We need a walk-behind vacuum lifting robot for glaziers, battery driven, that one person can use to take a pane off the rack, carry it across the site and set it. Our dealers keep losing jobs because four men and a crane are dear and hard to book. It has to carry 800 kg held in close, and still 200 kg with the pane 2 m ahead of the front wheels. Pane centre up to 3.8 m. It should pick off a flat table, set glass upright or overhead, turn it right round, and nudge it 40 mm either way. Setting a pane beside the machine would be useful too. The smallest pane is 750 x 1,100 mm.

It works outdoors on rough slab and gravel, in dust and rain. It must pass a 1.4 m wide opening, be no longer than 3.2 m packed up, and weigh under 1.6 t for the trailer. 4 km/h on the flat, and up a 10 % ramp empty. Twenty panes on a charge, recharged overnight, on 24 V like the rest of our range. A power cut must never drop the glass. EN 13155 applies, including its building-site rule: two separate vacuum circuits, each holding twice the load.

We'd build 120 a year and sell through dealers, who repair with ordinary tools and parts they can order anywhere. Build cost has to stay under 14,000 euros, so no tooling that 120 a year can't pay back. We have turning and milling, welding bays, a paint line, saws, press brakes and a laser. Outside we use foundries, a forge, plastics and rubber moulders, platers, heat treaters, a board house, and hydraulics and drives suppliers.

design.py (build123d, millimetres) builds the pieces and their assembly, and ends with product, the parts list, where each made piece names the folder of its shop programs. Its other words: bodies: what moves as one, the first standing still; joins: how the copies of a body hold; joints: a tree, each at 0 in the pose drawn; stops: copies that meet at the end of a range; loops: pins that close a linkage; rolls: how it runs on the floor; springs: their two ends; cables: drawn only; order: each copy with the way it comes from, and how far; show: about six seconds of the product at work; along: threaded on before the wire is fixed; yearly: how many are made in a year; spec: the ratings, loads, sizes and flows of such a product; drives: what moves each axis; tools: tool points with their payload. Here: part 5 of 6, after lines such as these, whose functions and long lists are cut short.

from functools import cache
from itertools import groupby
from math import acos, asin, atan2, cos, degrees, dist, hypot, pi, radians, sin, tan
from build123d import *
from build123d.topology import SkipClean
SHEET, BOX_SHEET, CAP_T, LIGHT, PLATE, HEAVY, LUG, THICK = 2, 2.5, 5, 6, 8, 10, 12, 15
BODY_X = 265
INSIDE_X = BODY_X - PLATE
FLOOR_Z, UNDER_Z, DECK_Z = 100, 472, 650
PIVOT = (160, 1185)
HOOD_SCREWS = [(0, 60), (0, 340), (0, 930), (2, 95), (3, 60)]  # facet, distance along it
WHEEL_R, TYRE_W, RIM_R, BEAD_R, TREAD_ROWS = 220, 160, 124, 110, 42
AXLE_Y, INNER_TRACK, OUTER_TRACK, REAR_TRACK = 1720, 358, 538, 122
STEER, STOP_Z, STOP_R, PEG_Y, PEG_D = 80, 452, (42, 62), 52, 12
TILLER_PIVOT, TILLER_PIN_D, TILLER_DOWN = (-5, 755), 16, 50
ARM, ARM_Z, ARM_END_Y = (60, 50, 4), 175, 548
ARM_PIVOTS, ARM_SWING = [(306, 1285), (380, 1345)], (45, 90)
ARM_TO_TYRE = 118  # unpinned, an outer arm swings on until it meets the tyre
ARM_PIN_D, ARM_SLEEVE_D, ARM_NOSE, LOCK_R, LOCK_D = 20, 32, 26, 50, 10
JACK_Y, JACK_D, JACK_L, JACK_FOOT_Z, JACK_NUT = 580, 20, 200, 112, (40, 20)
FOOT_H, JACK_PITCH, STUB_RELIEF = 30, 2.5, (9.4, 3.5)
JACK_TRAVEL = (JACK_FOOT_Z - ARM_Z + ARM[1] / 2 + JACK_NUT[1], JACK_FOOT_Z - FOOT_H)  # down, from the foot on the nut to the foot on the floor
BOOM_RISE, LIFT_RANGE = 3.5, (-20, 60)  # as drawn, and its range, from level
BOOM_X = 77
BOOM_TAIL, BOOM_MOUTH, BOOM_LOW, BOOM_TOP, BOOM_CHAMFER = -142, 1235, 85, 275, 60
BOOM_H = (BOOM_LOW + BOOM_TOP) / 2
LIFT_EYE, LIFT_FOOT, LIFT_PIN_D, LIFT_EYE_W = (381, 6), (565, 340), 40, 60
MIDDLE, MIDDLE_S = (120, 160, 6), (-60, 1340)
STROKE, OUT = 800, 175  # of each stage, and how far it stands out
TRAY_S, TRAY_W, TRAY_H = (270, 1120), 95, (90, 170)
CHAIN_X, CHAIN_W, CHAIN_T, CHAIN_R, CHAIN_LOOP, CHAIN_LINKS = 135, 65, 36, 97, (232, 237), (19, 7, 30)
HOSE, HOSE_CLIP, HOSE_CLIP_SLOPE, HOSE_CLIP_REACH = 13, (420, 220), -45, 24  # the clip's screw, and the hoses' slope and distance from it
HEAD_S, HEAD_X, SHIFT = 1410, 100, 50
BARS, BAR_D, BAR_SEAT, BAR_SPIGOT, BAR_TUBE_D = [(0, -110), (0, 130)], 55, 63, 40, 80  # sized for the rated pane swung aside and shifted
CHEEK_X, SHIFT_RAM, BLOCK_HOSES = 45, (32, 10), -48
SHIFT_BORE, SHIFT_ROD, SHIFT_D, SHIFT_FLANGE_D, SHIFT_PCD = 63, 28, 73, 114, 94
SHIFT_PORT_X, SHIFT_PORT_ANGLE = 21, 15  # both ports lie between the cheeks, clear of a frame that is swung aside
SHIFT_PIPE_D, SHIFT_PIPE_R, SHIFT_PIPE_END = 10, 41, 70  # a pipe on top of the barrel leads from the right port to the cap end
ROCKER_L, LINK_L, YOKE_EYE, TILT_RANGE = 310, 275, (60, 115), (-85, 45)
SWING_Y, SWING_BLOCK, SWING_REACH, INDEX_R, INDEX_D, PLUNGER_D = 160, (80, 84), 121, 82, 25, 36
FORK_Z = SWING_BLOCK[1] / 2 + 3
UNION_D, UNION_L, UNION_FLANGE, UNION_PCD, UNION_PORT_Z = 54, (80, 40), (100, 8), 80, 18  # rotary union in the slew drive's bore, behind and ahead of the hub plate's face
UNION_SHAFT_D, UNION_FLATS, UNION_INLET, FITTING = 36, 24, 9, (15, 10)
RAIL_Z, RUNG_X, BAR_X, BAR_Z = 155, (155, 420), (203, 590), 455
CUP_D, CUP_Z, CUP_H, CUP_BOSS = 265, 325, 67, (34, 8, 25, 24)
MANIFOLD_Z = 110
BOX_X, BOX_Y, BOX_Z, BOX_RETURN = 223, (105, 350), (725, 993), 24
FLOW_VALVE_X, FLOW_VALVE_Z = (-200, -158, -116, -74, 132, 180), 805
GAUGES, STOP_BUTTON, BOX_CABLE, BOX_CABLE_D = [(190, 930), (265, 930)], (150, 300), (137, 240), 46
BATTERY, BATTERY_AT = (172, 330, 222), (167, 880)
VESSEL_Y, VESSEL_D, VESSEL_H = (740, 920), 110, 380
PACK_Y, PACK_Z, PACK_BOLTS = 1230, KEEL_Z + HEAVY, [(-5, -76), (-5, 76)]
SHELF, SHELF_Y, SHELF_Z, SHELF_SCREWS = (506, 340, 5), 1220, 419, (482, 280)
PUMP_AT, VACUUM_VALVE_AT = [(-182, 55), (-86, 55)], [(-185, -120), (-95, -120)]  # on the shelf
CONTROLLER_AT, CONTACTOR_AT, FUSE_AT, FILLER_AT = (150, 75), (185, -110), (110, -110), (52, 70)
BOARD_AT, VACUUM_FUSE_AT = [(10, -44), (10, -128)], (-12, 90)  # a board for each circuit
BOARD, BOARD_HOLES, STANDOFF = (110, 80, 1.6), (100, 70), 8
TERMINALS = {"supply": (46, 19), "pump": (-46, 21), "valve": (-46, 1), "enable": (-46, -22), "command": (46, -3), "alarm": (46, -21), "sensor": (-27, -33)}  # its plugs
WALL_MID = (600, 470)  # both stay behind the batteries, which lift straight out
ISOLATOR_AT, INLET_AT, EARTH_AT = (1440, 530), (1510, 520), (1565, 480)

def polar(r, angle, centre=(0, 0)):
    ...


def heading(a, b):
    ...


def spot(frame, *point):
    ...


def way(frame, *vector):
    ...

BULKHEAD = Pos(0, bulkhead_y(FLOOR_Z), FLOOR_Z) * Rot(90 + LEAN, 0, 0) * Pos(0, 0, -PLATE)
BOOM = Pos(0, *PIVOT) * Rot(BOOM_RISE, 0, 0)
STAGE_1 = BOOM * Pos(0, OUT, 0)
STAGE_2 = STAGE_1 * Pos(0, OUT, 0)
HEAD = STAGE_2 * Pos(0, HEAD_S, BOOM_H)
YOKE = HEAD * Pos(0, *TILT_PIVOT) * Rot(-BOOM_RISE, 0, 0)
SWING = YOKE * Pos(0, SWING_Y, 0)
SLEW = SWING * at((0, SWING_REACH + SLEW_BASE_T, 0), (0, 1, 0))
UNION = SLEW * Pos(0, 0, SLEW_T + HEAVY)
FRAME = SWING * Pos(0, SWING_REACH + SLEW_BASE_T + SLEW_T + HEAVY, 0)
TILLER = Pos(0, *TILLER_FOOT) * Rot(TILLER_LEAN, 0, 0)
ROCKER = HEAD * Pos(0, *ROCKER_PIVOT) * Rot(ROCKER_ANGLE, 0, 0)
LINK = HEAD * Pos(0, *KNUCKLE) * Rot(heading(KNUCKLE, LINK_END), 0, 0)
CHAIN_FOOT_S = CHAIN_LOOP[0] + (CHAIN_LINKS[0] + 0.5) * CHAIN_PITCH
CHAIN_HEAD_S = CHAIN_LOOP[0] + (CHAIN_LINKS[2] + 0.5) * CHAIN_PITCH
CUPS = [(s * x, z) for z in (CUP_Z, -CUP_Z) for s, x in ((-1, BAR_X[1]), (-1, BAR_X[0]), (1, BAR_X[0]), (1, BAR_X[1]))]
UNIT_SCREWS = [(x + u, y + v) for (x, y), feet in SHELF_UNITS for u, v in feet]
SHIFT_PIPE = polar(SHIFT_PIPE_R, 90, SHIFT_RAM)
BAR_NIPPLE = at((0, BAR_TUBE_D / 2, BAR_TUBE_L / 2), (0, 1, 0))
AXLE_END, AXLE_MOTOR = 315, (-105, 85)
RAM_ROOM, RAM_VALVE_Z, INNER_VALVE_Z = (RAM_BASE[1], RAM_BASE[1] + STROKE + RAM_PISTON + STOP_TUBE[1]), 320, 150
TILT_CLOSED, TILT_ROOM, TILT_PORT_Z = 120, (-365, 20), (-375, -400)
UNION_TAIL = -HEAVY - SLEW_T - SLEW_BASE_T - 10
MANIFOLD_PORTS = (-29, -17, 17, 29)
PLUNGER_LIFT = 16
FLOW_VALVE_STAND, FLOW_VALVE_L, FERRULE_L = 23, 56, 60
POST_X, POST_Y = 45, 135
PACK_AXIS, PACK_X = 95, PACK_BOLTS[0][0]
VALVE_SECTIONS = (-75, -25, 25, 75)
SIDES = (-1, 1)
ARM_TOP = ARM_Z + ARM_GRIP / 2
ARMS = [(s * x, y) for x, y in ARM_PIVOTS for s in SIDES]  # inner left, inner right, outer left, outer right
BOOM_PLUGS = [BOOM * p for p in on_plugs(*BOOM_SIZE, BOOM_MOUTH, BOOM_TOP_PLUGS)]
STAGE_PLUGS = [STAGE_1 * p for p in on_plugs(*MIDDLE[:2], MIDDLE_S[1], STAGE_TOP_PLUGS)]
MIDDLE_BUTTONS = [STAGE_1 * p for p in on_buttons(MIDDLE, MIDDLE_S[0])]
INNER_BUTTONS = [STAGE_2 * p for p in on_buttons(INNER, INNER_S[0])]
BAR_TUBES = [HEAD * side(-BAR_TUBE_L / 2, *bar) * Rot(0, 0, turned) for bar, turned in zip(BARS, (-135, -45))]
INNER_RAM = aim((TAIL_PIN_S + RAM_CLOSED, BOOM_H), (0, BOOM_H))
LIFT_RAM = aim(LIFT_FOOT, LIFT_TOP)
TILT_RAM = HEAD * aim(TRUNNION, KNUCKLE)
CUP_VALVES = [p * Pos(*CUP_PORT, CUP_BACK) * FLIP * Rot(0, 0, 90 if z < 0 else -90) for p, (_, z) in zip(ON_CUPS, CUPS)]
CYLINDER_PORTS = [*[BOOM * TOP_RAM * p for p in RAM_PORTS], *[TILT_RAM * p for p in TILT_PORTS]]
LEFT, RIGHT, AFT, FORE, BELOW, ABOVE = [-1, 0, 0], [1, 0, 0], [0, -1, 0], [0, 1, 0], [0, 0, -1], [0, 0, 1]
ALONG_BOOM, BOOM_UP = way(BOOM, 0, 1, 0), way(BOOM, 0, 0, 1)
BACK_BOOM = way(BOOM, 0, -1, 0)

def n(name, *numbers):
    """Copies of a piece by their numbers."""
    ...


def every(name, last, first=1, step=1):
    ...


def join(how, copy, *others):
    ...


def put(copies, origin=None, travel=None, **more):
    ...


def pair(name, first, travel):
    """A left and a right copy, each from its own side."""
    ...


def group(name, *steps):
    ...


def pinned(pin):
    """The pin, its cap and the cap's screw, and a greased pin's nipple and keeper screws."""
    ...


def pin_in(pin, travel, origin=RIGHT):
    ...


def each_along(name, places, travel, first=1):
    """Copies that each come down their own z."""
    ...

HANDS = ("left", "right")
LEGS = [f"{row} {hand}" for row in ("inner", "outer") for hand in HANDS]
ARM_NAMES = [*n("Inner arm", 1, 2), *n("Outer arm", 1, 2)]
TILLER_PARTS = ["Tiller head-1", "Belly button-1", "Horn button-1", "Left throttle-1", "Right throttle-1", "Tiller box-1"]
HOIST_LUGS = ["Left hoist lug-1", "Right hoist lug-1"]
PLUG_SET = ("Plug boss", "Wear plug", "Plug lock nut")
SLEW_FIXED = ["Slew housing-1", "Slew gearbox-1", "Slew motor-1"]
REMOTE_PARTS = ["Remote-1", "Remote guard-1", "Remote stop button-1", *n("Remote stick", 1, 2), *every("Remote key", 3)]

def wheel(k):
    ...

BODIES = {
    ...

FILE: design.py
    "steering": ["Kingpin-1", "Rear axle-1", "Steering stop-1", "Kingpin nut-1", "Kingpin boot-1", *n("Kingpin bearing cone", 1, 2), *n("Hub bearing inner ring", 1, 2), *n("Hub washer", 1, 2), *n("Hub nut", 1, 2),
                 "Tiller socket-1", "Socket pin-1", *n("Tiller fork", 1, 2), "Tiller stop pin-1", "Lower gas spring pin-1", "Gas spring-1", "Tiller switch-1", "Switch nut-1"],
    **{f"rear wheel {hand}": [f"Rear hub-{k}", f"Hub bearing outer ring-{k}", f"Hub circlip-{k}", *wheel(k + 4), *every("Wheel bolt", 4 * k + 8, 4 * k + 5)] for k, hand in enumerate(HANDS, 1)},
    "tiller": ["Tiller tube-1", *n("Tiller cheek", 1, 2), "Upper gas spring pin-1", *TILLER_PARTS, *n("Tiller head screw", 1, 2), "Cable clamp-1", "Cable clamp screw-1", *pinned("Tiller pin-1")],
    **{f"{leg} arm": [ARM_NAMES[k - 1], f"Arm sleeve-{k}", f"Arm end-{k}", f"Jack nut-{k}"] for k, leg in enumerate(LEGS, 1)},
    **{f"{leg} jack": [f"{name}-{k}" for name in ("Jack screw", "Jack foot", "Foot pad", "Handwheel")] for k, leg in enumerate(LEGS, 1)},
    **{f"{leg} lock pin": [f"Lock pin-{k}"] for k, leg in enumerate(LEGS, 1)},
    "boom": [*n("Boom side", 1, 2), "Boom top-1", "Boom bottom-1", "Boom back-1", "Boom bevel-1", "Boom collar-1", *HOIST_LUGS, "Hoist bar-1", *n("Ram foot lug", 1, 2), *n("Lift boss", 3, 4),
             *[c for name in PLUG_SET for c in every(name, 7)], "Boom wear pad-1", "Boom sensor-1", *n("Sensor screw", 1, 2), *n("Chain tray", 1, 2), *every("Tray screw", 10), *every("Chain seat", 8), *n("Cable chain", 1, 2),
             *every("Chain screw", 4), *n("Chain guide", 1, 2), "Hose clip-1", "Hose clip screw-1", "Telescope cylinder-1", *n("Hose ferrule", 13, 14), *pinned("Pivot pin-1"), *pinned("Lift pin-2"), *pinned("Ram pin-1")],
    "lift cylinder": ["Lift cylinder-1", *n("Pressure sensor", 1, 2)],
    "lift rod": ["Lift rod-1", "Lift rod eye-1", "Grease nipple-14"],
    "middle boom": ["Middle boom-1", "Stage collar-1", *n("Ram eye lug", 1, 2), *[c for name in PLUG_SET for c in every(name, 13, 8)], "Stage wear pad-1", *every("Middle wear button", 10), *every("Button shim", 10),
                    "Middle pin-1", *n("Pin shim", 1, 2), *n("Pin circlip", 1, 2), "Telescope rod-1", "Inner rod-1", *pinned("Ram pin-2")],
    "inner boom": ["Inner boom-1", *every("Inner wear button", 10), *every("Button shim", 20, 11), "Inner pin-1", "Pin set screw-1", "Inner cylinder-1", *n("Eye shim", 1, 2), "Block back-1", *n("Block cheek", 1, 2), *n("Bar tube", 1, 2), *n("Chain arm", 1, 2),
                   *every("Bar bush", 4), *n("Grease nipple", 9, 10), "Shift cylinder-1", *every("Shift screw", 4), *n("Cable chain end", 1, 2), *every("Chain screw", 8, 5)],
    "head": ["Left head plate-1", "Right head plate-1", *n("Guide bar", 1, 2), *every("Rod cap", 8, 5), *every("Rod screw", 8, 5), "Shift rod-1", "Shift rod nut-1", *n("Link bush", 5, 6), *pinned("Head pin-1"), *pinned("Head pin-2")],
    "tilt cylinder": ["Tilt cylinder-1", *n("Grease nipple", 11, 12), *n("Hose ferrule", 15, 16)],
    "tilt rod": ["Tilt rod-1", "Grease nipple-13"],
    "rocker": ["Head tube-1", *n("Head bush", 1, 2), *n("Rocker plate", 1, 2), *pinned("Link pin-1")],
    "link": [*n("Link plate", 1, 2), "Link spacer-1", *every("Link bush", 4)],
    "yoke": ["Head tube-2", *n("Head bush", 3, 4), *n("Yoke web", 1, 2), "Swing block-1", "Index plate-1", "Swing flag-1", *n("Pivot bush", 3, 4), *pinned("Link pin-2"),
             "Tilt sensor-1", *n("Head unit screw", 1, 2)],
    "swing fork": ["Lower fork-1", "Upper fork-1", "Slew base-1", "Index plunger-1", *SLEW_FIXED, *every("Slew screw", 8), *pinned("Swing pin-1"), "Swing switch-1", "Switch nut-2",
                   "Rotary union shaft-1", "Union stay-1", *n("Stay screw", 1, 2), "Swing lock-1", *n("Head unit screw", 3, 4)],
    "index pin": ["Index plunger pin-1"],
    "suction frame": ["Hub plate-1", "Slew ring-1", "Rotary union-1", *every("Slew screw", 16, 9), *n("Rail", 1, 2), *n("Cup bar", 1, 2), *n("Vacuum manifold", 1, 2), *every("Clamp screw", 16), *every("Frame gusset", 6),
                      *[c for name in ("Rung", "Cup stub", "Rail flange", "Clamp plate", "Manifold screw", "Union screw") for c in every(name, 4)],
                      *[c for name in ("Bar end", "Cup boss", "Suction cup plate", "Suction cup", "Cup valve") for c in every(name, 8)]],
}

HOOD = ["Hood-1", "Hood brow-1", "Hood slope-1", "Hood nose-1", "Hood tip-1"]
WALLS = ["Left side plate-1", "Right side plate-1"]
CUP_TUBES = ["Cup bar-1", "Cup stub-1", "Cup stub-2", "Cup bar-2", "Cup bar-1", "Cup stub-3", "Cup stub-4", "Cup bar-2"]
PLUG_WALLS = ["Boom bottom-1", *n("Boom side", 1, 2, 1, 2), *n("Boom top", 1, 1), *["Middle boom-1"] * 6]
JOINS = [  # MAG fillets; hood and boxes have TIG seams, and the weld nuts are projection welded
    *[j for plate in ("Floor plate-1", "Bulkhead-1", "Cross web-1", "Cross plate-1", "Nose plate-1") for j in join("weld", plate, *WALLS)],
    *join("weld", "Floor plate-1", "Bulkhead-1", "Cross web-1", "Cross plate-1", *n("Keel plate", 1, 2)),
    *join("weld", "Bulkhead-1", *n("Keel plate", 1, 2), *n("Spine plate", 1, 2)),
    *[j for plate in ("Cross web-1", "Cross plate-1", "Pack plate-1", "Strap bridge-1") for j in join("weld", plate, *n("Keel plate", 1, 2))],
    *[j for k, wall in enumerate(WALLS, 1) for j in join("weld", wall, f"Axle saddle-{k}", f"Ledge-{k}", *n("Arm bracket", k, k + 2))],
    *[j for k in (1, 2) for j in join("weld", f"Axle saddle-{k}", "Cross plate-1", "Nose plate-1")],
    *[j for k in (1, 2) for j in join("weld", f"Spine plate-{k}", "Deck plate-1", "Tail plate-1", "Under plate-1", f"Mast side-{k}")],
    *[j for k in (1, 2) for j in join("weld", f"Mast side-{k}", "Mast strap-1", "Pivot tube-1")],
    *[j for k in (1, 2) for j in (*join("weld", f"Keel plate-{k}", f"Lift boss-{k}"), *join("press", "Pivot tube-1", f"Pivot bush-{k}"))],
    *[[f"Inner weight block-{k}", f"Weight block-{k}", "weld"] for k in (1, 2)], *[[a, b, "weld"] for a, b in zip(HOOD, HOOD[1:])],
    *join("press", "Deck plate-1", *every("Rating plate rivet", 4)), *join("rests", "Remote-1", "Inner weight block-2", "Weight block-2"),
    *join("weld", "Floor plate-1", *every("Battery stop", 4)), *[j for k in (1, 2) for name in ("Chain tray", "Chain guide") for j in join("weld", f"{name}-{k}", *every("Chain seat", 8, k, 2))],
    *[j for k, wall in enumerate((WALLS[0], *n("Keel plate", 1, 2), WALLS[1]), 1) for j in ([f"Battery end pad-{k}", f"Battery stop-{k}", "glue"], [f"Battery side pad-{k}", wall, "glue"])],
    *[j for k, (facet, _) in enumerate(HOOD_SCREWS, 1) for j in join("glue", HOOD[facet], *n("Hood pad", 2 * k - 1, 2 * k))],
    *[j for k in (1, 2) for j in (*join("snap", f"Bulkhead grommet-{k}", "Bulkhead-1"), *join("snap", f"Box grommet-{k}", f"Box floor-{k}"))],
    *join("weld", "Left box-1", "Box floor-1", "Left box top-1", *every("Weld nut", 12, 1, 2)), *join("weld", "Right box-1", "Box floor-2", "Right box top-1", *every("Weld nut", 12, 2, 2)),
    *join("press", "Kingpin housing-1", *n("Kingpin bearing cup", 1, 2), "Kingpin seal-1", "Stop peg-1"), *join("press", "Kingpin-1", "Socket pin-1"),
    *join("press", "Kingpin-1", "Kingpin boot-1"),  # the boot holds by its stretched collar
    *join("weld", "Kingpin-1", "Rear axle-1", "Steering stop-1"), *join("weld", "Tiller socket-1", *n("Tiller fork", 1, 2)), *join("weld", "Tiller tube-1", *n("Tiller cheek", 1, 2)),
    *[j for k in (1, 2) for j in (*join("press", f"Tiller fork-{k}", "Tiller stop pin-1", "Lower gas spring pin-1"), *join("press", f"Tiller cheek-{k}", "Upper gas spring pin-1"))],
    *[j for k in (1, 2) for j in (*join("press", f"Rear hub-{k}", f"Hub bearing outer ring-{k}"), *join("snap", f"Hub circlip-{k}", f"Rear hub-{k}"))],
    *[j for k, arm in enumerate(ARM_NAMES, 1) for j in join("weld", arm, f"Arm sleeve-{k}", f"Arm end-{k}", f"Jack nut-{k}")],
    *[j for k in (1, 2) for j in join("weld", f"Boom side-{k}", "Boom top-1", "Boom bottom-1", "Boom back-1", "Boom bevel-1", "Boom collar-1", HOIST_LUGS[k - 1], f"Lift boss-{k + 2}")],
    *join("weld", "Boom top-1", *n("Ram foot lug", 1, 2)), *join("weld", "Hoist bar-1", *HOIST_LUGS),
    *[[wall, f"Plug boss-{k}", "weld"] for k, wall in enumerate(PLUG_WALLS, 1)],
    *join("weld", "Middle boom-1", "Stage collar-1", *n("Ram eye lug", 1, 2)),
    *join("press", "Middle boom-1", *every("Middle wear button", 10)), *join("press", "Inner boom-1", *every("Inner wear button", 10)),
    *[[f"Pin circlip-{k}", "Middle pin-1", "snap"] for k in (1, 2)],
    *join("weld", "Block back-1", "Inner boom-1", *n("Block cheek", 1, 2), *n("Chain arm", 1, 2)),
    *[j for k in (1, 2) for j in (*join("weld", f"Bar tube-{k}", *n("Block cheek", 1, 2)), *join("press", f"Bar tube-{k}", *n("Bar bush", 2 * k - 1, 2 * k)))],
    *[j for k in (1, 2) for j in (*join("press", f"Head tube-{k}", *n("Head bush", 2 * k - 1, 2 * k)), *join("press", f"Link plate-{k}", *n("Link bush", k, k + 2)))],
    *join("press", "Left head plate-1", "Link bush-5"), *join("press", "Right head plate-1", "Link bush-6"),
    *join("weld", "Head tube-1", *n("Rocker plate", 1, 2)), *join("weld", "Link spacer-1", *n("Link plate", 1, 2)), *join("weld", "Head tube-2", *n("Yoke web", 1, 2)),
    *join("weld", "Swing block-1", *n("Yoke web", 1, 2), "Index plate-1", "Swing flag-1"), *join("weld", "Index plate-1", *n("Yoke web", 1, 2)),
    *join("press", "Swing block-1", *n("Pivot bush", 3, 4)), *join("weld", "Slew base-1", "Lower fork-1", "Upper fork-1"),
    *[j for k in (1, 2) for j in join("weld", f"Rail-{k}", "Hub plate-1", *every("Rung", 4), *n("Cup stub", 5 - 2 * k, 6 - 2 * k), *n("Rail flange", 2 * k - 1, 2 * k))],
    *[j for k, rung in enumerate(n("Rung", 1, 2, 3, 4, 3, 4), 1) for j in join("weld", f"Frame gusset-{k}", "Rail-2", rung)],
    *[j for k, tube in enumerate(CUP_TUBES, 1) for j in join("weld", tube, f"Bar end-{k}", f"Cup boss-{k}")],
]


def hinge(name, on, moves, point, axis=RIGHT, **more):
    return {"name": name, "type": "hinge", "on": on, "moves": moves, "at": list(point), "axis": axis, **more}


def slide(name, on, moves, point, axis, **more):
    return {**hinge(name, on, moves, point, axis, **more), "type": "slide"}


def stabiliser_joints(k, leg):
    # a jack goes 30 mm further where the floor falls away, until its handwheel meets the arm
    (x, y), outer = ARMS[k], k >= 2
    first = {} if outer else {f"{LEGS[k + 2]} lock": 100, f"{LEGS[k + 2]} swing": ARM_SWING[1]}
    return [slide(f"{leg} lock", "chassis", f"{leg} lock pin", (x, y - LOCK_R, ARM_TOP), ABOVE, range=[0, 100], comes_out=True),
            hinge(f"{leg} swing", "chassis", f"{leg} arm", (x, y, ARM_Z), ABOVE if x > 0 else BELOW, range=[0, ARM_TO_TYRE if outer else ARM_SWING[1] - 2], after={**first, f"{leg} lock": 100}, holds_by=[f"Lock pin-{k + 1}", ARM_NAMES[k]]),
            {**hinge(f"{leg} jack", f"{leg} arm", f"{leg} jack", (x, JACK_Y, ARM_Z), BELOW), "type": "screw", "pitch": JACK_PITCH, "range": [360 * travel / JACK_PITCH for travel in JACK_TRAVEL]}]

JOINTS = [
    *[hinge(f"front {hand}", "chassis", f"front wheels {hand}", (s * INNER_TRACK, AXLE_Y, WHEEL_R), LEFT) for s, hand in zip(SIDES, HANDS)],
    hinge("steer", "chassis", "steering", (0, 0, UNDER_Z), ABOVE, range=[-STEER, STEER], holds_by="hand"),
    *[hinge(f"rear {hand}", "steering", f"rear wheel {hand}", (s * REAR_TRACK, 0, WHEEL_R), LEFT) for s, hand in zip(SIDES, HANDS)],
    hinge("tiller", "steering", "tiller", (0, *TILLER_PIVOT), range=[0, TILLER_DOWN]),
    *[j for k, leg in enumerate(LEGS) for j in stabiliser_joints(k, leg)],
    hinge("lift", "chassis", "boom", (0, *PIVOT), range=[v - BOOM_RISE for v in LIFT_RANGE]),
    hinge("lift cylinder", "chassis", "lift cylinder", (0, *LIFT_FOOT)),
    slide("lift rod", "lift cylinder", "lift rod", (0, *LIFT_FOOT), way(LIFT_RAM, 0, 0, 1)),
    # both stages hang on one valve section, and the lighter one moves first
    slide("first telescope", "boom", "middle boom", spot(BOOM, 0, BOOM_MOUTH, BOOM_H), ALONG_BOOM, range=[-OUT, STROKE - OUT]),
    slide("second telescope", "middle boom", "inner boom", spot(STAGE_1, 0, MIDDLE_S[1], BOOM_H), ALONG_BOOM, range=[-OUT, STROKE - OUT]),
    slide("side shift", "inner boom", "head", spot(HEAD, 0, *BARS[0]), RIGHT, range=[-SHIFT, SHIFT]),
    hinge("tilt", "head", "yoke", spot(YOKE), range=list(TILT_RANGE)),
    hinge("rocker", "head", "rocker", spot(ROCKER)),
    hinge("link", "rocker", "link", spot(LINK)),
    hinge("tilt cylinder", "head", "tilt cylinder", spot(TILT_RAM)),
    slide("tilt rod", "tilt cylinder", "tilt rod", spot(TILT_RAM), way(TILT_RAM, 0, 0, 1)),
    hinge("swing", "yoke", "swing fork", spot(SWING), ABOVE, range=[-90, 90], after={"index pin": PLUNGER_LIFT}, holds_by=["Index plunger pin-1", "Index plate-1"]),
    slide("index pin", "swing fork", "index pin", spot(SWING, 0, INDEX_R, FORK_Z), ABOVE, range=[0, PLUNGER_LIFT], holds_by="hand"),  # pulled up against its spring, it drops back into the plate
    hinge("rotation", "swing fork", "suction frame", spot(SLEW), FORE),  # endless: only the rotary union crosses it
]


def plugs(pad, first, places):
    return [put(pad, path=[way(BOOM, 0, 105, 0), [0, 0, -80]]), *each_along("Wear plug", places, 45, first), *each_along("Plug lock nut", places, 30, first)]


def stabiliser_steps(k):
    (x, _), arm = ARMS[k - 1], ARM_NAMES[k - 1]
    return [group(f"arm {k}", put(arm), put(f"Arm sleeve-{k}", ABOVE, 60), put(f"Arm end-{k}", AFT, 20), put(f"Jack nut-{k}", BELOW, 30), put(f"Jack screw-{k}", ABOVE, 230), put([f"Jack foot-{k}", f"Foot pad-{k}"], BELOW, 40), put(f"Handwheel-{k}", ABOVE, 30)),
            put(f"@arm {k}", RIGHT if x > 0 else LEFT, 250), *pin_in(f"Arm pin-{k}", 100, ABOVE), put(f"Lock pin-{k}", ABOVE, 100)]


def front_wheel_steps(k, out):
    return [put(wheel(k), out, 200), put(f"Wheel spacer-{k}", out, 140), put(every("Spacer screw", 4 * k, 4 * k - 3), out, 220),
            put(wheel(k + 2), out, 200), put(every("Wheel bolt", 4 * k, 4 * k - 3), out, 130)]


def rear_wheel_steps(k, out):
    inward = [-v for v in out]
    return [group(f"hub {k}", put(f"Rear hub-{k}"), put([f"Hub bearing inner ring-{k}", f"Hub bearing outer ring-{k}"], inward, 60), put(f"Hub circlip-{k}", inward, 20)), put(f"@hub {k}", out, 100),
            put(f"Hub washer-{k}", out, 50), put(f"Hub nut-{k}", out, 50), put(wheel(k + 4), out, 200), put(every("Wheel bolt", 4 * k + 8, 4 * k + 5), out, 130)]


def box_steps(k, shell, top, out):
    valves = [i for i, x in enumerate(FLOW_VALVE_X, 1) if (x > 0) == (k == 2)]
    fittings = (1, 2, 3) if k == 1 else (4, 9)
    return [group(shell, put(shell), put(every("Weld nut", 12, k, 2), ABOVE, 280), put(f"Box floor-{k}", BELOW, 20), put(top, ABOVE, 20), put(f"Box grommet-{k}", BELOW, 20),
                  put(n("Flow valve", *valves), AFT, 30), put(n("Flow valve screw", *valves), path=[[0, 50, 0], [250 * v for v in out]]),
                  put(n("Hose ferrule", *valves), ABOVE, 30), put(n("Hose ferrule", *[i + 6 for i in valves]), BELOW, 30),
                  put(every("Joystick", 3) if k == 1 else ["Emergency stop button-1", "Alarm beacon-1"], ABOVE, 60), put(n("Panel nut", *fittings), path=[[0, 0, -50], [0, -12, 0], [200 * v for v in out]]),
                  *([put("Aerial-1", FORE, 60), put("Panel nut-10", path=[[0, -50, 0], [-200, 0, 0]])] if k == 1 else [])),
            put(f"@{shell}", out, 100), put(every("Box screw", 6, k, 2), out, 200), put("Radio receiver-1" if k == 1 else "Slew motor driver-1", path=[[0, -40, 0], [200 * v for v in out]]),
            put(n("Box unit screw", 2 * k - 1, 2 * k), FORE, 20)]


LEFT_SIDE, RIGHT_SIDE = (1, LEFT), (2, RIGHT)
ORDER = [  # every screw, jack foot and handwheel goes in with medium thread lock
    # the chassis is welded, painted and bushed
    put("Floor plate-1"), put("Bulkhead-1", AFT, 30),
    *[s for k in (1, 2) for s in (group(f"keel {k}", put(f"Keel plate-{k}"), put(f"Lift boss-{k}", (RIGHT, LEFT)[k - 1], 20)), put(f"@keel {k}", FORE, 30))],
    put("Cross web-1", ABOVE, 200), put("Cross plate-1", FORE, 30), put("Pack plate-1", ABOVE, 30), put("Strap bridge-1", ABOVE, 200), put(every("Battery stop", 4), ABOVE, 400),
    put(WALLS[0], LEFT, 30), put(WALLS[1], RIGHT, 30), put(n("Axle saddle", 1, 2), ABOVE, 450), put("Nose plate-1", FORE, 30), put(n("Ledge", 1, 2), ABOVE, 300),
    *pair("Arm bracket", 1, 30), *pair("Arm bracket", 3, 30),
    group("mast", put("Mast strap-1"), *pair("Mast side", 1, 30), put("Pivot tube-1", RIGHT, 150), *pair("Spine plate", 1, 30), put("Under plate-1", BELOW, 260), put("Tail plate-1", AFT, 30), put("Deck plate-1", AFT, 350)),
    put("@mast", AFT, 100), *pair("Pivot bush", 1, 60), put("Rating plate-1", ABOVE, 20), put(every("Rating plate rivet", 4), ABOVE, 20),
    put(n("Bulkhead grommet", 1, 2), way(BULKHEAD, 0, 0, -1), 30),
    # wheels, steering and tiller
    put(["Transaxle-1", *n("Half shaft", 1, 2)], BELOW, 320), put(every("Axle screw", 4), ABOVE, 400), *front_wheel_steps(*LEFT_SIDE), *front_wheel_steps(*RIGHT_SIDE),
    group("kingpin housing", put("Kingpin housing-1"), put(["Kingpin bearing cup-1", "Kingpin bearing cone-1"], BELOW, 40), put("Kingpin seal-1", BELOW, 20),  # packed with grease; the seal keeps the cone in
          put("Kingpin bearing cup-2", ABOVE, 40), put("Stop peg-1", BELOW, 30)),
    put("@kingpin housing", BELOW, 200), put(every("Housing screw", 4), BELOW, 40),
    group("kingpin", put("Kingpin-1"), put("Steering stop-1", BELOW, 260), put("Rear axle-1", BELOW, 50)), put("@kingpin", BELOW, 300),
    put("Kingpin bearing cone-2", ABOVE, 120), put("Kingpin nut-1", ABOVE, 100), put("Kingpin boot-1", ABOVE, 100),
    *rear_wheel_steps(*LEFT_SIDE), *rear_wheel_steps(*RIGHT_SIDE),
    group("tiller fork", put("Tiller socket-1"), *pair("Tiller fork", 1, 20), put("Tiller switch-1", RIGHT, 40), put("Switch nut-1", path=[[-20, 0, 0], [0, 60, 0]])), put("@tiller fork", ABOVE, 60), put("Socket pin-1", AFT, 70),
    put("Gas spring-1", AFT, 60), put("Lower gas spring pin-1", RIGHT, 70),
    group("tiller", put("Tiller tube-1"), *pair("Tiller cheek", 1, 20), put(TILLER_PARTS, way(TILLER, 0, 0, 1), 70), put(n("Tiller head screw", 1, 2), way(TILLER, 0, 1, 0), 30),
          put("Cable clamp-1", way(TILLER, 0, 0, -1), 160), put("Cable clamp screw-1", way(TILLER, 0, -1, 0), 20)),
    put("@tiller", ABOVE, 200), *pin_in("Tiller pin-1", 90), put(["Tiller stop pin-1", "Upper gas spring pin-1"], RIGHT, 80),
    # counterweights and stabilisers
    put(n("Weight rod", 1, 2), RIGHT, 400), *[s for k, out in (LEFT_SIDE, RIGHT_SIDE) for s in (group(f"weight {k}", put(f"Inner weight block-{k}"), put(f"Weight block-{k}", out, 20)), put(f"@weight {k}", out, 260))],
    put(n("Rod cap", 1, 3), LEFT, 20), put(n("Rod cap", 2, 4), RIGHT, 20), put(n("Rod screw", 1, 3), LEFT, 50), put(n("Rod screw", 2, 4), RIGHT, 50),
    *[s for k in (1, 2, 3, 4) for s in stabiliser_steps(k)],
    # what the hood hides
    put(["Lift cylinder-1", "Lift rod-1", "Lift rod eye-1"], ABOVE, 450), put("Grease nipple-14", way(LIFT_RAM, 0, -1, 0), 30),
    put("Lift pin-1", path=[[160, 0, 0], [0, 60, 400]]), put("Large cap-2", path=[[-20, 0, 0], [0, 60, 400]]), put("Cap screw-2", path=[[-40, 0, 0], [0, 60, 400]]),
    put(pinned("Lift pin-1")[3:], path=[[30, 0, 0], [0, 60, 400]]), put(n("Pressure sensor", 1, 2), LEFT, 30),
    put(n("Vacuum reservoir", 1, 2), ABOVE, 620), put(n("Reservoir screw", 1, 2), BELOW, 40),
    put("Power pack-1", ABOVE, 560), put(n("Pack screw", 1, 2), ABOVE, 560), put(["Charger-1", "Valve bank-1"], ABOVE, 320), put(n("Wall screw", 1, 2), RIGHT, 40),
    put(n("Charger stud", 1, 2), LEFT, 40), put(n("Charger nut", 1, 2), LEFT, 40),
    put(["Battery isolator-1", "Charging inlet-1"], RIGHT, 60), put(n("Panel nut", 7, 8), path=[[-50, 0, 0], [0, 0, 200]]), put("Earth screw-1", LEFT, 30),
    group("shelf", put("Shelf-1"), put([*n("Vacuum pump", 1, 2), *n("Vacuum valve", 1, 2), "Traction controller-1", "Contactor-1", "Main fuse-1", "Vacuum fuse-1", "Slope sensor-1", *every("Board spacer", 8)], ABOVE, 30),
          put(every("Unit screw", len(UNIT_SCREWS)), ABOVE, 150), put(n("Vacuum sensor", 1, 2), path=[[0, 15, 0], [0, 0, 150]]), put(n("Vacuum board", 1, 2), ABOVE, 130), put(every("Board screw", 8), ABOVE, 130)),
    put("@shelf", ABOVE, 300), put(every("Shelf screw", 4), ABOVE, 300),
    *box_steps(1, "Left box-1", "Left box top-1", LEFT), *box_steps(2, "Right box-1", "Right box top-1", RIGHT),
    put("Load limiter-1", path=[[0, 25, 0], [200, 0, 0]]), put(n("Box unit screw", 5, 6), AFT, 20),
    # the boom: smallest stage first, with greased tracks
    group("inner cylinder", put(["Inner cylinder-1", "Inner rod-1"]), *pair("Eye shim", 1, 20)),  # a short mandrel holds the shims to the eye until the pin pushes it out
    group("inner boom", put("Inner boom-1"), put("Block back-1", ALONG_BOOM, 30), put(n("Block cheek", 1, 2), ALONG_BOOM, 30), put(n("Bar tube", 1, 2), RIGHT, 120), *pair("Chain arm", 1, 30),
          *pair("Bar bush", 1, 50), *pair("Bar bush", 3, 50), *each_along("Button shim", INNER_BUTTONS, 20, 11), *each_along("Inner wear button", INNER_BUTTONS, 20),
          put("@inner cylinder", BACK_BOOM, 1000), put("Inner pin-1", RIGHT, 130), put("Pin set screw-1", BOOM_UP, 70)),
    group("middle boom", put("Middle boom-1"), put("Stage collar-1", ALONG_BOOM, 30), *each_along("Plug boss", STAGE_PLUGS, 30, 8), put(n("Ram eye lug", 1, 2), BOOM_UP, 40),
          *each_along("Button shim", MIDDLE_BUTTONS, 20), *each_along("Middle wear button", MIDDLE_BUTTONS, 20),
          put("@inner boom", ALONG_BOOM, 1450), put("Middle pin-1", RIGHT, 150), *pair("Pin shim", 1, 20), *pair("Pin circlip", 1, 20), *plugs("Stage wear pad-1", 8, STAGE_PLUGS)),
    group("boom", put("Boom side-1"), put("Lift boss-3", RIGHT, 20), put(["Boom top-1", "Boom bottom-1"], RIGHT, 30), group("boom side", put("Boom side-2"), put("Lift boss-4", LEFT, 20)), put("@boom side", RIGHT, 50),
          put("Boom back-1", BACK_BOOM, 30), put("Boom bevel-1", way(BOOM, 0, -1, 1), 30), put("Boom collar-1", ALONG_BOOM, 30), *each_along("Plug boss", BOOM_PLUGS, 30), put(n("Ram foot lug", 1, 2), BOOM_UP, 30),
          put(HOIST_LUGS[0], LEFT, 30), put(HOIST_LUGS[1], RIGHT, 30), put("Hoist bar-1", RIGHT, 200), put("@middle boom", ALONG_BOOM, 1250), *plugs("Boom wear pad-1", 1, BOOM_PLUGS),
          put(["Telescope cylinder-1", "Telescope rod-1"], path=[way(BOOM, 0, 120, 0), [0, 0, 200]]), put("Ram pin-1", LEFT, 150),
          put(pinned("Ram pin-1")[1], path=[[5, 0, 0], way(BOOM, 0, -120, 0)]), put(pinned("Ram pin-1")[2], RIGHT, 70), *pin_in("Ram pin-2", 150, LEFT), put(n("Hose ferrule", 13, 14), BOOM_UP, 30)),
    put("@boom", ABOVE, 250), *pin_in("Pivot pin-1", 180), *pin_in("Lift pin-2", 180),
    # the head
    *each_along("Grease nipple", [p * BAR_NIPPLE for p in BAR_TUBES], 30, 9), put(["Shift cylinder-1", "Shift rod-1"], RIGHT, 220), put(every("Shift screw", 4), RIGHT, 100), put(n("Guide bar", 1, 2), RIGHT, 200),
    group("left head plate", put("Left head plate-1"), put("Link bush-5", RIGHT, 30)), put("@left head plate", LEFT, 60), put("Shift rod nut-1", LEFT, 40), put(["Tilt cylinder-1", "Tilt rod-1"], RIGHT, 200),
    group("right head plate", put("Right head plate-1"), put("Link bush-6", LEFT, 30)), put("@right head plate", RIGHT, 60), *pair("Grease nipple", 11, 30), put("Grease nipple-13", way(TILT_RAM, 0, -1, 0), 30), put(n("Hose ferrule", 15, 16), RIGHT, 30),
    put(n("Rod cap", 5, 7), LEFT, 20), put(n("Rod cap", 6, 8), RIGHT, 20), put(n("Rod screw", 5, 7), LEFT, 50), put(n("Rod screw", 6, 8), RIGHT, 50),
    group("rocker", put("Head tube-1"), *pair("Rocker plate", 1, 80), *pair("Head bush", 1, 50)), put("@rocker", FORE, 300), *pin_in("Head pin-1", 250),
    group("yoke", put("Swing block-1"), *pair("Yoke web", 1, 20), put("Head tube-2", RIGHT, 200), put("Index plate-1", FORE, 120), put("Swing flag-1", FORE, 30),
          *pair("Head bush", 3, 50), put("Pivot bush-3", BELOW, 50), put("Pivot bush-4", ABOVE, 50),
          put("Tilt sensor-1", LEFT, 40), put(n("Head unit screw", 1, 2), LEFT, 40)),
    put("@yoke", FORE, 150), *pin_in("Head pin-2", 250),
    group("link", put("Link spacer-1"), *pair("Link plate", 1, 20), *pair("Link bush", 1, 30), *pair("Link bush", 3, 30)), put("@link", ABOVE, 150), *pin_in("Link pin-1", 130), *pin_in("Link pin-2", 130),
    group("swing fork", put("Slew base-1"), put(["Lower fork-1", "Upper fork-1"], AFT, 30), put([*SLEW_FIXED, "Slew ring-1"], FORE, 150), put(every("Slew screw", 8), AFT, 200),
          put("Union stay-1", AFT, 200), put(n("Stay screw", 1, 2), AFT, 200)),
    put("@swing fork", FORE, 220), *pin_in("Swing pin-1", 150, ABOVE), put(["Index plunger-1", "Index plunger pin-1"], ABOVE, 100), put("Swing lock-1", LEFT, 60), put(n("Head unit screw", 3, 4), ABOVE, 60), put("Swing switch-1", BELOW, 50), put("Switch nut-2", BELOW, 30),
    # the suction frame
    group("ladder", put(every("Rung", 4)), put("Rail-1", BELOW, 30), put("Rail-2", ABOVE, 30), *pair("Rail flange", 1, 30), *pair("Rail flange", 3, 30), put(n("Cup stub", 1, 2), ABOVE, 30), put(n("Cup stub", 3, 4), BELOW, 30),
          put("Hub plate-1", AFT, 30), put(every("Frame gusset", 6), FORE, 50), put(n("Bar end", 2, 3), ABOVE, 20), put(n("Bar end", 6, 7), BELOW, 20), put(n("Cup boss", 2, 3, 6, 7), FORE, 50)),
    put("@ladder", FORE, 50), put(every("Slew screw", 16, 9), FORE, 100), put(n("Vacuum manifold", 1, 2), FORE, 80), put(every("Manifold screw", 4), FORE, 80),
    put(["Rotary union-1", "Rotary union shaft-1"], FORE, 220), put(every("Union screw", 4), FORE, 80),
    *[s for k, top, out in ((1, 1, LEFT), (2, 4, RIGHT)) for s in (
        group(f"cup bar {k}", put(f"Cup bar-{k}"), put(f"Bar end-{top}", ABOVE, 20), put(f"Bar end-{top + 4}", BELOW, 20), put(n("Cup boss", top, top + 4), FORE, 50)), put(f"@cup bar {k}", out, 30),
        put(n("Clamp plate", k, k + 2), out, 20), put([*every("Clamp screw", 4 * k, 4 * k - 3), *every("Clamp screw", 4 * k + 8, 4 * k + 5)], out, 90))],
    *[s for k in range(1, 9) for s in (group(f"cup {k}", put([f"Suction cup plate-{k}", f"Suction cup-{k}"]), put(f"Cup valve-{k}", AFT, 40)), put(f"@cup {k}", FORE, 60))],
    # trays, chains, covers
    put("Hose clip-1", LEFT, 30), put("Hose clip screw-1", LEFT, 30),
    *[s for k, out in (LEFT_SIDE, RIGHT_SIDE) for s in (
        group(f"tray {k}", put(f"Chain tray-{k}"), put(every("Chain seat", 8, k, 2), BOOM_UP, 80), put(f"Chain guide-{k}", BOOM_UP, 80)),
        put(f"@tray {k}", out, 60), put(every("Tray screw", 10, k, 2), path=[[14 * out[0], 0, 0], [0, 0, 72], [150 * out[0], 0, 0]]),
        put([f"Cable chain-{k}", f"Cable chain end-{k}"], path=[[0, -4, 60], [150 * out[0], 0, 0]]), put(n("Chain screw", 2 * k - 1, 2 * k), path=[[0, -4, 70], [150 * out[0], 0, 0]]))],
    put(every("Chain screw", 8, 5), BOOM_UP, 60), put("Boom sensor-1", RIGHT, 30), put(n("Sensor screw", 1, 2), RIGHT, 60),
    put("Left lid-1", LEFT, 30), group("right lid", put("Right lid-1"), put(n("Vacuum gauge", 1, 2), RIGHT, 60), put(n("Panel nut", 5, 6), LEFT, 60)), put("@right lid", RIGHT, 70),
    put(every("Lid screw", 12, 1, 2), LEFT, 20), put(every("Lid screw", 12, 2, 2), RIGHT, 20),
    put([*every("Battery end pad", 4), *every("Battery side pad", 4)], ABOVE, 620), put(n("Battery", 1, 2), ABOVE, 620), put("Battery strap-1", ABOVE, 400), put(n("Strap screw", 1, 2), ABOVE, 450),
    group("hood", put(HOOD[0]), *[put(facet, FORE, 30) for facet in HOOD[1:]], put(every("Hood pad", 10, 1, 2), RIGHT, 10), put(every("Hood pad", 10, 2, 2), LEFT, 10)),
    put("@hood", path=[[0, 15, 100], [0, 300, 0], [0, 0, 350], [-700, 0, 0]]), put(every("Hood screw", 10, 1, 2), LEFT, 20), put(every("Hood screw", 10, 2, 2), RIGHT, 20),
    put(REMOTE_PARTS, AFT, 150),
]

# ================================================================ hoses and cables where the hood, boxes and chains hide them
def lead(d, finish, *stretches, bend=0):
    """Straight runs with rounded corners. A stretch is a body, the frame of its points, and the points."""
    points = [(body, Vector(*spot(frame, *p))) for body, frame, *run in stretches for p in run]
    runs = [b - a for (_, a), (_, b) in zip(points, points[1:])]
    wanted = [0, *[(bend or 3.3 * d) * tan(radians(a.get_angle(b)) / 2) for a, b in zip(runs, runs[1:])], 0]
    room = [min(1, (run.length - 2) / (a + b + 1e-9)) for run, a, b in zip(runs, wanted, wanted[1:])]
    trims = [t * min(room[max(k - 1, 0):k + 1]) for k, t in enumerate(wanted)]
    through = []
    for k, run in enumerate(runs):
        along = run.normalized()
        for (body, point), shift in ((points[k], trims[k]), (points[k + 1], -trims[k + 1])):
            through.append([body, [round(v, 1) for v in point + along * shift], [round(v, 3) for v in along]])
    return {"d": d, "finish": finish, "through": through}


def spiral(wrap, pitch=14, rib=4):
    """A spiral wrap, and the raised edge that winds along each stretch of it."""
    coils = []
    for body, stretch in groupby(wrap["through"], key=lambda station: station[0]):
        _, points, tangents = zip(*stretch)
        path = Edge.make_spline([Vector(*p) for p in points], [Vector(*t) for t in tangents], scale=False)
        quarters, r, through = round(4 * path.length / pitch), wrap["d"] / 2, []
        for k in range(quarters + 1):
            centre, along = path @ (k / quarters), path % (k / quarters)
            out = along.cross(Vector(1, 0, 0)).normalized().rotate(Axis((0, 0, 0), along), 90 * k)
            onward = (along.cross(out) * 2 * pi * r + along * pitch).normalized()
            through.append([body, [round(v, 1) for v in centre + out * r], [round(v, 3) for v in onward]])
        coils.append({"d": rib, "finish": wrap["finish"], "through": through})
    return [wrap, *coils]


def low(*points):
    return "chassis", Pos(), *points


def on_boom(*points):
    return "boom", BOOM, *points


def on_block(*points):
    return "inner boom", HEAD, *points


def beside(points, dx):
    return [(x + dx, y, z) for x, y, z in points]


WRAP, TUBE_D, RUBBER, RED, CLEAR_TUBE = 29, 10, "black rubber", "red rubber", "white plastic"
SLOT_Z, POST_Z, PORT_Z = 670, FLOOR_Z + PLATE + BATTERY[2] + 12, WALL_MID[1] + 40
LOWER_END, UPPER_END = [FLOW_VALVE_Z + s * (FLOW_VALVE_L / 2 + FERRULE_L) for s in SIDES]
VALVE_Y = BOX_Y[0] - FLOW_VALVE_STAND
LANES = (-19.5, -6.5, 6.5, 19.5)
ARCHES = {  # the spiral-wrapped bundles from the boxes up to the boom: inside the tiller's sweep, and under the chains' loops when the boom is drawn in
    "outer": [(-179, 82, 925), (-165, 66, 1010), (-130, 14, 1126), (-129, 6, 1235), (-131, 70, 1294), (-140, 160, 1290), (-151, 245, 1282), (-151, 415, 1305)],
    "inner": [(-95, 82, 925), (-98, 20, 1046), (-98, -40, 1123), (-97, -55, 1209), (-97, -35, 1280), (-97, 30, 1328), (-98, 105, 1320), (-108, 200, 1277), (-120, 415, 1305)],
    "right": [(156, 82, 925), (152, 66, 1010), (126, 14, 1135), (122, 6, 1240), (122, 70, 1294), (128, 160, 1286), (135, 245, 1280), (135, 400, 1302)],
}


def arch(name, dx=0, deeper=0):
    """A line in a bundle: dx beside its middle, and deeper toward the inside of the arch."""
    points = [(x + dx, *polar(deeper, heading((y, z), PIVOT), (y, z))) for x, y, z in ARCHES[name]]
    return low(*points[:3]), ("boom", Pos(), *points[3:])


def in_tray(x):
    return on_boom((x, TRAY_S[0] + 30, 104), (x, TRAY_S[1] + 20, 104))


def in_chain(x):
    """Along the tray's floor, round a bight, and back through the chain to its moving end."""
    s, h = CHAIN_LOOP
    bight = [*[(x, TRAY_S[1] + u, v) for u, v in ((130, 62), (185, 100), (185, 150), (130, 182), (50, h - CHAIN_R))], (x, CHAIN_FOOT_S, h - CHAIN_R)]
    loop = [(x, *polar(CHAIN_R / cos(pi / 8), 247.5 - 45 * k, CHAIN_LOOP)) for k in range(4)]
    return in_tray(x), on_boom(*bight, *loop, (x, CHAIN_HEAD_S - 40, h + CHAIN_R)), on_block((x, -160, h + CHAIN_R - BOOM_H))


def from_bank(k):
    """From a work port of the valve bank through the bulkhead to flow valve k."""
    x, y, rank = FLOW_VALVE_X[k], WALL_MID[0] + VALVE_SECTIONS[3 - k // 2], k % 2
    port_x, slot_x, z = INSIDE_X - 17 - 25 * rank, max(min(x, 190), -190) - 16 * (k == 3), 618 - 20 * rank
    over = [(port_x, y, z), (100, y + 45, z), (slot_x, y + 45, z), (slot_x, 480, SLOT_Z)] if x < 0 else [(port_x, y, z), (slot_x, 470, SLOT_Z - 8), (slot_x, 415, SLOT_Z)]
    return lead(HOSE, RUBBER, low((port_x, y, PORT_Z), *over, (slot_x, 340, SLOT_Z), (x, VALVE_Y, SLOT_Z), (x, VALVE_Y, LOWER_END)))


def to_boom(k, name, *rest):
    """From flow valve k up its bundle."""
    return lead(HOSE, RUBBER, low((FLOW_VALVE_X[k], VALVE_Y, UPPER_END)), *arch(name, HOSE * (k % 2 - 0.5), -6 * (name == "right")), *rest, bend=90)


def by_slot(x, z, *before):
    """Rearward through a slot of the bulkhead."""
    return [*before, (x, 460, SLOT_Z + z), (x, 340, SLOT_Z + z)]


def up_into_box(x, y, z):
    return [(x, y, SLOT_Z + z), (x, y, 770)]


def shelf(u, v, z):
    return u, SHELF_Y + v, z


CLIPPED = polar(HOSE_CLIP_REACH, HOSE_CLIP_SLOPE - 90, HOSE_CLIP)
TOP_LOOP = [(-4, 610, 495), (-48, 410, 457), (-63, 316, 417), (-75, 281, 366)]
DOWN_THE_SIDE = [(-BOOM_X - SHEET - HOSE / 2, *p) for p in ((250, 310), (250, 220), *[polar(run, HOSE_CLIP_SLOPE, CLIPPED) for run in (-26, 140)])]  # round the hoist lug, clear of the chain


def to_top_cylinder(k, s):
    """Teed off hose k in the tray; s is -1 on the inside of the loop and 1 on its outside."""
    path = TOP_LOOP + DOWN_THE_SIDE
    shifted = [(b[0], *polar(s * HOSE / 2, heading(a[1:], c[1:]) - 90, b[1:])) for a, b, c in zip(path[:1] + path, path, path[1:] + path[-1:])]
    port = ("boom", CYLINDER_PORTS[s > 0], (0, 0, FERRULE_L), (0, 0, FERRULE_L + 62 + s * 9))
    return lead(HOSE, RUBBER, port, on_boom(*shifted, (LANES[k] - CHAIN_X, path[-1][1] + 55, 104)))


def to_shift_cylinder(k, s):
    """From the right chain over the vacuum tubes, under the other hoses, and down between the cheeks to the port on side s."""
    lane, x, level = LANES[k - 2] + CHAIN_X, s * SHIFT_PORT_X, BARS[1][1] + BAR_TUBE_D / 2 + 10
    centre, d = (SHIFT_PIPE, SHIFT_PIPE_D) if s > 0 else (SHIFT_RAM, SHIFT_D)
    bend, port = [polar(r, SHIFT_PORT_ANGLE, centre) for r in (115, d / 2)]
    return to_boom(k, "right", *in_chain(lane), on_block((lane, 7 * s - 115, 230), (x + 50, -90, level), (x, -20 - 10 * s, level), (x, bend[0], level), (x, *bend), (x, *port)))


HYDRAULICS = [
    *[lead(16, RUBBER, low((x, PACK_Y - 62, 310), (x, 1085, 310), (68, 1000, z), (68, WALL_MID[0] + 75, z), (INSIDE_X - 105, WALL_MID[0] + 75, z))) for x, z in ((-20, 475), (10, 447))],
    *[lead(HOSE, RUBBER, low((INSIDE_X - x, WALL_MID[0] + VALVE_SECTIONS[0], PORT_Z), (INSIDE_X - x, WALL_MID[0] + VALVE_SECTIONS[0], top), (y, 550, top)), ("lift cylinder", LIFT_RAM, (y, 58, z), (20, 58, z)))
      for x, top, y, z in ((17, 596, 90, 143), (42, 578, 108, 170))],
    *[from_bank(k) for k in range(6)],
    *[to_boom(k, "outer", *in_chain(LANES[k] - CHAIN_X), on_block((LANES[k] - CHAIN_X, -110, 158), (-125, a, 218), (150, a, 218)), ("tilt cylinder", TILT_RAM, (170, 60, z + 60), (170, -54, z), (20 + FERRULE_L, -54, z)))
      for k, a, z in zip((0, 1), (-45, -62), TILT_PORT_Z)],
    *[to_boom(k, "inner", *in_chain(LANES[k] - CHAIN_X), on_block((LANES[k] - 114, -115, 170), (x, -60, 195), (x, 108, 195), (x, 108, BLOCK_HOSES), (x, -120, BLOCK_HOSES)), ("inner boom", STAGE_2 * INNER_RAM, (x, -44, INNER_VALVE_Z))) for k, x in ((2, -7), (3, 7))],
    *[to_top_cylinder(k, s) for k, s in zip((2, 3), SIDES)],
    *[to_shift_cylinder(k, s) for k, s in zip((4, 5), SIDES)],
]
WRAPS = [
    *[line for name in ARCHES for line in spiral(lead(WRAP + 7 * (name == "right"), RUBBER, *arch(name), bend=120))],
    *[line for (x, y, z), *_ in ARCHES.values() for line in spiral(lead(WRAP + 13, RUBBER, low((x, y, z - 20), (x, y, z + 15))), pitch=9)],  # their cuffs
    *spiral(lead(WRAP - 2, RUBBER, on_boom(*TOP_LOOP), bend=45)),
]


def to_cup(valve, cup, port, s):
    """From a port of manifold s; the outer cups' tubes cross the ladder halfway up."""
    (x, z), valve_x = cup, spot(FRAME.inverse() * valve)[0]
    over = [(u, 68, 30 + 4 * z / CUP_Z) for u in (x / 5, valve_x)] if abs(x) == BAR_X[1] else [(valve_x, 70, z / 2)]
    return lead(6, CLEAR_TUBE, ("suction frame", FRAME, (port, 32, s * MANIFOLD_Z), (port, 66, s * MANIFOLD_Z), *over), ("suction frame", valve, (30, 0, 15)))


TO_YOKE = [(116, -115, 170), (76, -55, 195), (76, 110, 195), (76, 335, 70)]
VACUUM = [
    *[lead(TUBE_D, CLEAR_TUBE, low(shelf(pu, pv - 45, 546), shelf(pu, pv - 45, 590), shelf(u, v + 13, 590), shelf(u, v + 13, 492))) for (pu, pv), (u, v) in zip(PUMP_AT, VACUUM_VALVE_AT)],
    *[lead(TUBE_D, CLEAR_TUBE, low(shelf(u, v - 25, 445), (u, 1010, 445), (u / 2, 1000, 560), (0, y, 560), (0, y, FLOOR_Z + PLATE + VESSEL_H + 10))) for (u, v), y in zip(VACUUM_VALVE_AT, VESSEL_Y)],
    *[lead(TUBE_D, RUBBER, low(shelf(u, v - 12, 502), shelf(u, v - 12, 645), *by_slot(x, 0, (x, 800, 645)), (x, 215, 685), (x + 62, 165, 692), (x + 62, 96, 692), (x + 62, 96, 870)), *arch("right", 10 * s, 6), *in_chain(CHAIN_X + x - 111),
           on_block(*beside(TO_YOKE[:2], 5 * s)), ("head", HEAD, *beside(TO_YOKE[2:], 5 * s)), ("yoke", YOKE, (76 + 5 * s, 0, 60), (76 + 5 * s, 110, 0)),
           ("swing fork", SWING, (70, 65, UNION_INLET * s), (0, 65, UNION_INLET * s)), ("swing fork", UNION, (0, -UNION_INLET * s, UNION_TAIL - FITTING[1])), bend=60) for (u, v), x, s in zip(VACUUM_VALVE_AT, (88, 99), SIDES)],
    *[lead(TUBE_D, RUBBER, ("suction frame", FRAME, *[(0, y, s * z) for y, z in ((UNION_PORT_Z, UNION_D / 2 + FITTING[1]), (UNION_PORT_Z, 50), (10, 85), (10, MANIFOLD_Z - 11))])) for s in SIDES],
    *[to_cup(*line) for line in zip(CUP_VALVES, CUPS, MANIFOLD_PORTS * 2, (1, -1, 1, -1, -1, 1, -1, 1))],
    *[lead(6, CLEAR_TUBE, low(shelf(u + 20, v - 25, 452), (u + 20, 1045, 452), (u + 20, 1045, top), *by_slot(x, 9, (x, 700, 640)), *up_into_box(x + 18, 232, 9), (x + 18, y, z), (BOX_X - 38, y, z)))  # the gauges read the cups' side
      for (u, v), top, x, (y, z) in zip(VACUUM_VALVE_AT, (610, 600), (110, 117), GAUGES)],
]

# Supply: two 12 V 120 Ah batteries in series, through the 300 A fuse and the isolator to the contactor.
#   24 V 300 A, 50 mm2, through the contactor: traction controller (250 A; transaxle motor 78 A rated and 235 A at peak, brake and encoder) and power pack (130 A).
#     The limiter's relay keeps the controller at creep speed and 100 A while the pack runs.
#   24 V 30 A, 4 mm2, fused behind the contactor: slew motor driver (10 A, 21 A at peak); the receiver gives it speed and direction.
#   24 V 15 A, 2.5 mm2, fused behind the contactor: the receiver's outputs (eight proportional solenoids of 1.2 A, the pack's start solenoid, grip, release, release enable).
#   24 V 5 A, 1.5 mm2, fused between isolator and contactor: the receiver's logic and the joysticks, the load limiter, its six sensors and the swing lock, and the stop chain.
#   Stop chain: stop button, the receiver's stop relay (the remote's button), the tiller's key, the contactor's coil. Open, it cuts travel, pump, valves, slew and release,
#     and the spring brake shuts. The receiver's aerial stands outside its box, on a coaxial lead.
#   The tiller's throttle, horn, belly button and position switch go to the traction controller. It drives at 5 km/h, at 3 toward the operator, and ramps down at 0.5 m/s2.
#     With the tiller upright or right down, or the switch's lead broken, it cuts the motor and drops the spring brake. The belly button reverses it at peak torque: it stands within 0.2 m.
#   The load limiter works the moment out from both pressures of the lift cylinder and the boom's length and angle, and counts the tilt in the reach. While the swing switch is dead it takes the side chart.
#     It draws the swing lock's bolt only at half the chart's load or less and up to 30 degrees of lift; without power the bolt stays out.
#     At the chart's load it has the receiver stop what raises the moment. On a slope over 3 degrees, or at a vacuum alarm, it sounds the beacon and stops raising and
#     running out, but never lowering or drawing in. With the boom out or raised, the head swung, or over half the chart's load, it holds travel to 0.5 km/h.
#     On a slope over 3 degrees with a pane held, its slope stop has the traction controller bar the way it was driving, and leave the way back at 0.5 km/h.
#   24 V 2 x 10 A, 1.5 mm2, from the battery side of the main fuse: a vacuum board for each circuit (pump 2.5 A, valve coils 0.2 A, reservoir switch, sensor). Neither stop, isolator nor main fuse cuts them.
#     The reservoir switch runs the pump from -79 to -83 kPa, with or without a pane. The grip coil opens the charged reservoir to the cups. The release coil shuts it off and vents
#     the cups; it gets its plus from the receiver's enable relay and its minus from the board on the release signal: two keys, two leads, both live at 24 V.
#     Each board reads its cups' sensor and has two lines to the limiter: "held" is live from grip to release, and "good" is live unless gripping cups have less than -75 kPa.
#     A dead "good" line, or "held" lines that differ, is a vacuum alarm; the beacon flashes and sounds, from its own cell if the supply is lost.
#   230 V 6 A: inlet to charger, with an earth wire to a screw of its own; 24 V 18 A from the charger through the 25 A fuse to the batteries.
#   A thin lead that is drawn once holds all the cores of its unit
STUDS = [shelf(CONTROLLER_AT[0] + x, CONTROLLER_AT[1] - 40, 488) for x in (-40, -20, 0, 20, 40)]
MINUS, LEFT_PLUS, RIGHT_MINUS, PLUS = [(s * BATTERY_AT[0] + x, BATTERY_AT[1] + POST_Y, POST_Z) for s in SIDES for x in (-POST_X, POST_X)]

LINE, LOAD = [shelf(CONTACTOR_AT[0] + x, CONTACTOR_AT[1], 508) for x in (-15, 15)]
FUSE_IN, FUSE_OUT = [shelf(FUSE_AT[0], FUSE_AT[1] + v, 464) for v in (-30, 30)]
BOARD_TOP = SHELF_Z + SHELF[2] + STANDOFF + BOARD[2]


def hop(a, b, z):
    return low(a, (*a[:2], z), (*b[:2], z), b)


def terminal(board, name):
    (x, y), (u, v) = BOARD_AT[board], TERMINALS[name]
    return shelf(x + u, y + v, BOARD_TOP + (10 if name in ("supply", "pump") else 7.5))  # the top of its socket


def from_boards(name, z, *rest):
    """One lead that calls at the same plug of both boards."""
    first, second = terminal(0, name), terminal(1, name)
    return [lead(5, RUBBER, hop(first, second, z - 120)), lead(5, RUBBER, low(second, (*second[:2], z), *rest))]


def fuse_way(u, v, holder=FUSE_AT):
    return shelf(holder[0] + u, holder[1] + v, 450)


def to_limiter(x, y, z):
    """Up through the right box's grommet."""
    return [(x, y, 770), (x, y, z), (x, BOX_Y[0] + BOX_SHEET + 50, z)]


def between_boxes(left, right, z):
    """From the receiver round the back of the mast to the right box's grommet."""
    return [(left[0], 297.5, 800), (*left, 800), (*left, z), (-80, 172, z), (80, 172, z), (*right, z)]


POWER = 14
TO_SLEW = [low((128, 248, 706), (156, 165, 704), (156, 78, 698), (156, 78, 870)), *arch("right", 0, 9), *in_chain(CHAIN_X - 2), on_block(*beside(TO_YOKE[:2], 15)), ("head", HEAD, *beside(TO_YOKE[2:], 15)),
           ("yoke", YOKE, (88, 0, 60), (88, 100, -20))]
TO_TILLER = [low(shelf(CONTROLLER_AT[0] + 57, CONTROLLER_AT[1], 450), shelf(238, CONTROLLER_AT[1], 450), (236, 1200, 600), *by_slot(167, 0, (167, 900, 655)), (120, 200, SLOT_Z - 5), (74, 40, SLOT_Z)),
             ("steering", Pos(), (62, -60, 705))]
ELECTRICS = [
    lead(POWER, RUBBER, hop(LEFT_PLUS, RIGHT_MINUS, 384)),
    lead(POWER, RED, hop(PLUS, FUSE_IN, 520)),
    lead(POWER, RED, low(FUSE_OUT, (*FUSE_OUT[:2], 600), (110, 1340, 600), (120, 1434, 530), (BODY_X - 40, 1434, 530))),
    lead(POWER, RED, low((BODY_X - 40, 1446, 530), (160, 1446, 530), (160, 1370, 620), (*LINE[:2], 620), LINE)),
    lead(5, RED, hop(LINE, fuse_way(15, 14), 535)),
    lead(6, RED, hop(LOAD, fuse_way(15, -14), 545)),
    lead(POWER, RED, hop(LOAD, STUDS[4], 560)),
    lead(POWER, RED, low(LOAD, (*LOAD[:2], 580), (150, 1022, 580), (60, 1022, 370), (PACK_X - 120, 1090, 350), (PACK_X - 120, PACK_Y - 25, 350))),
    lead(POWER, RUBBER, hop(MINUS, (-195, PACK_Y, PACK_Z + PACK_AXIS + 63), 392)),
    lead(POWER, RUBBER, low(MINUS, (-235, 1020, 560), (-150, 1165, 560), (0, 1200, 560), (*STUDS[0][:2], 560), STUDS[0])),
    *[lead(POWER, finish, low(stud, (*stud[:2], 540), (stud[0], 1400, 540), (x, AXLE_Y + AXLE_MOTOR[0], 500), (x, AXLE_Y + AXLE_MOTOR[0], 395))) for finish, stud, x in ((RED, STUDS[1], -70), (RUBBER, STUDS[2], -40))],
    lead(6, RUBBER, low(shelf(130, 133, 450), (130, 1430, 450), (-150, 1470, 450), (-150, AXLE_Y + AXLE_MOTOR[0], 430), (-150, AXLE_Y + AXLE_MOTOR[0], 360))),
    lead(8, RUBBER, low((BODY_X - 40, *INLET_AT), (150, *INLET_AT), (30, 1470, 600), (-50, 1060, 620), (-70, 680, 510), (63 - INSIDE_X, 680, 498))),
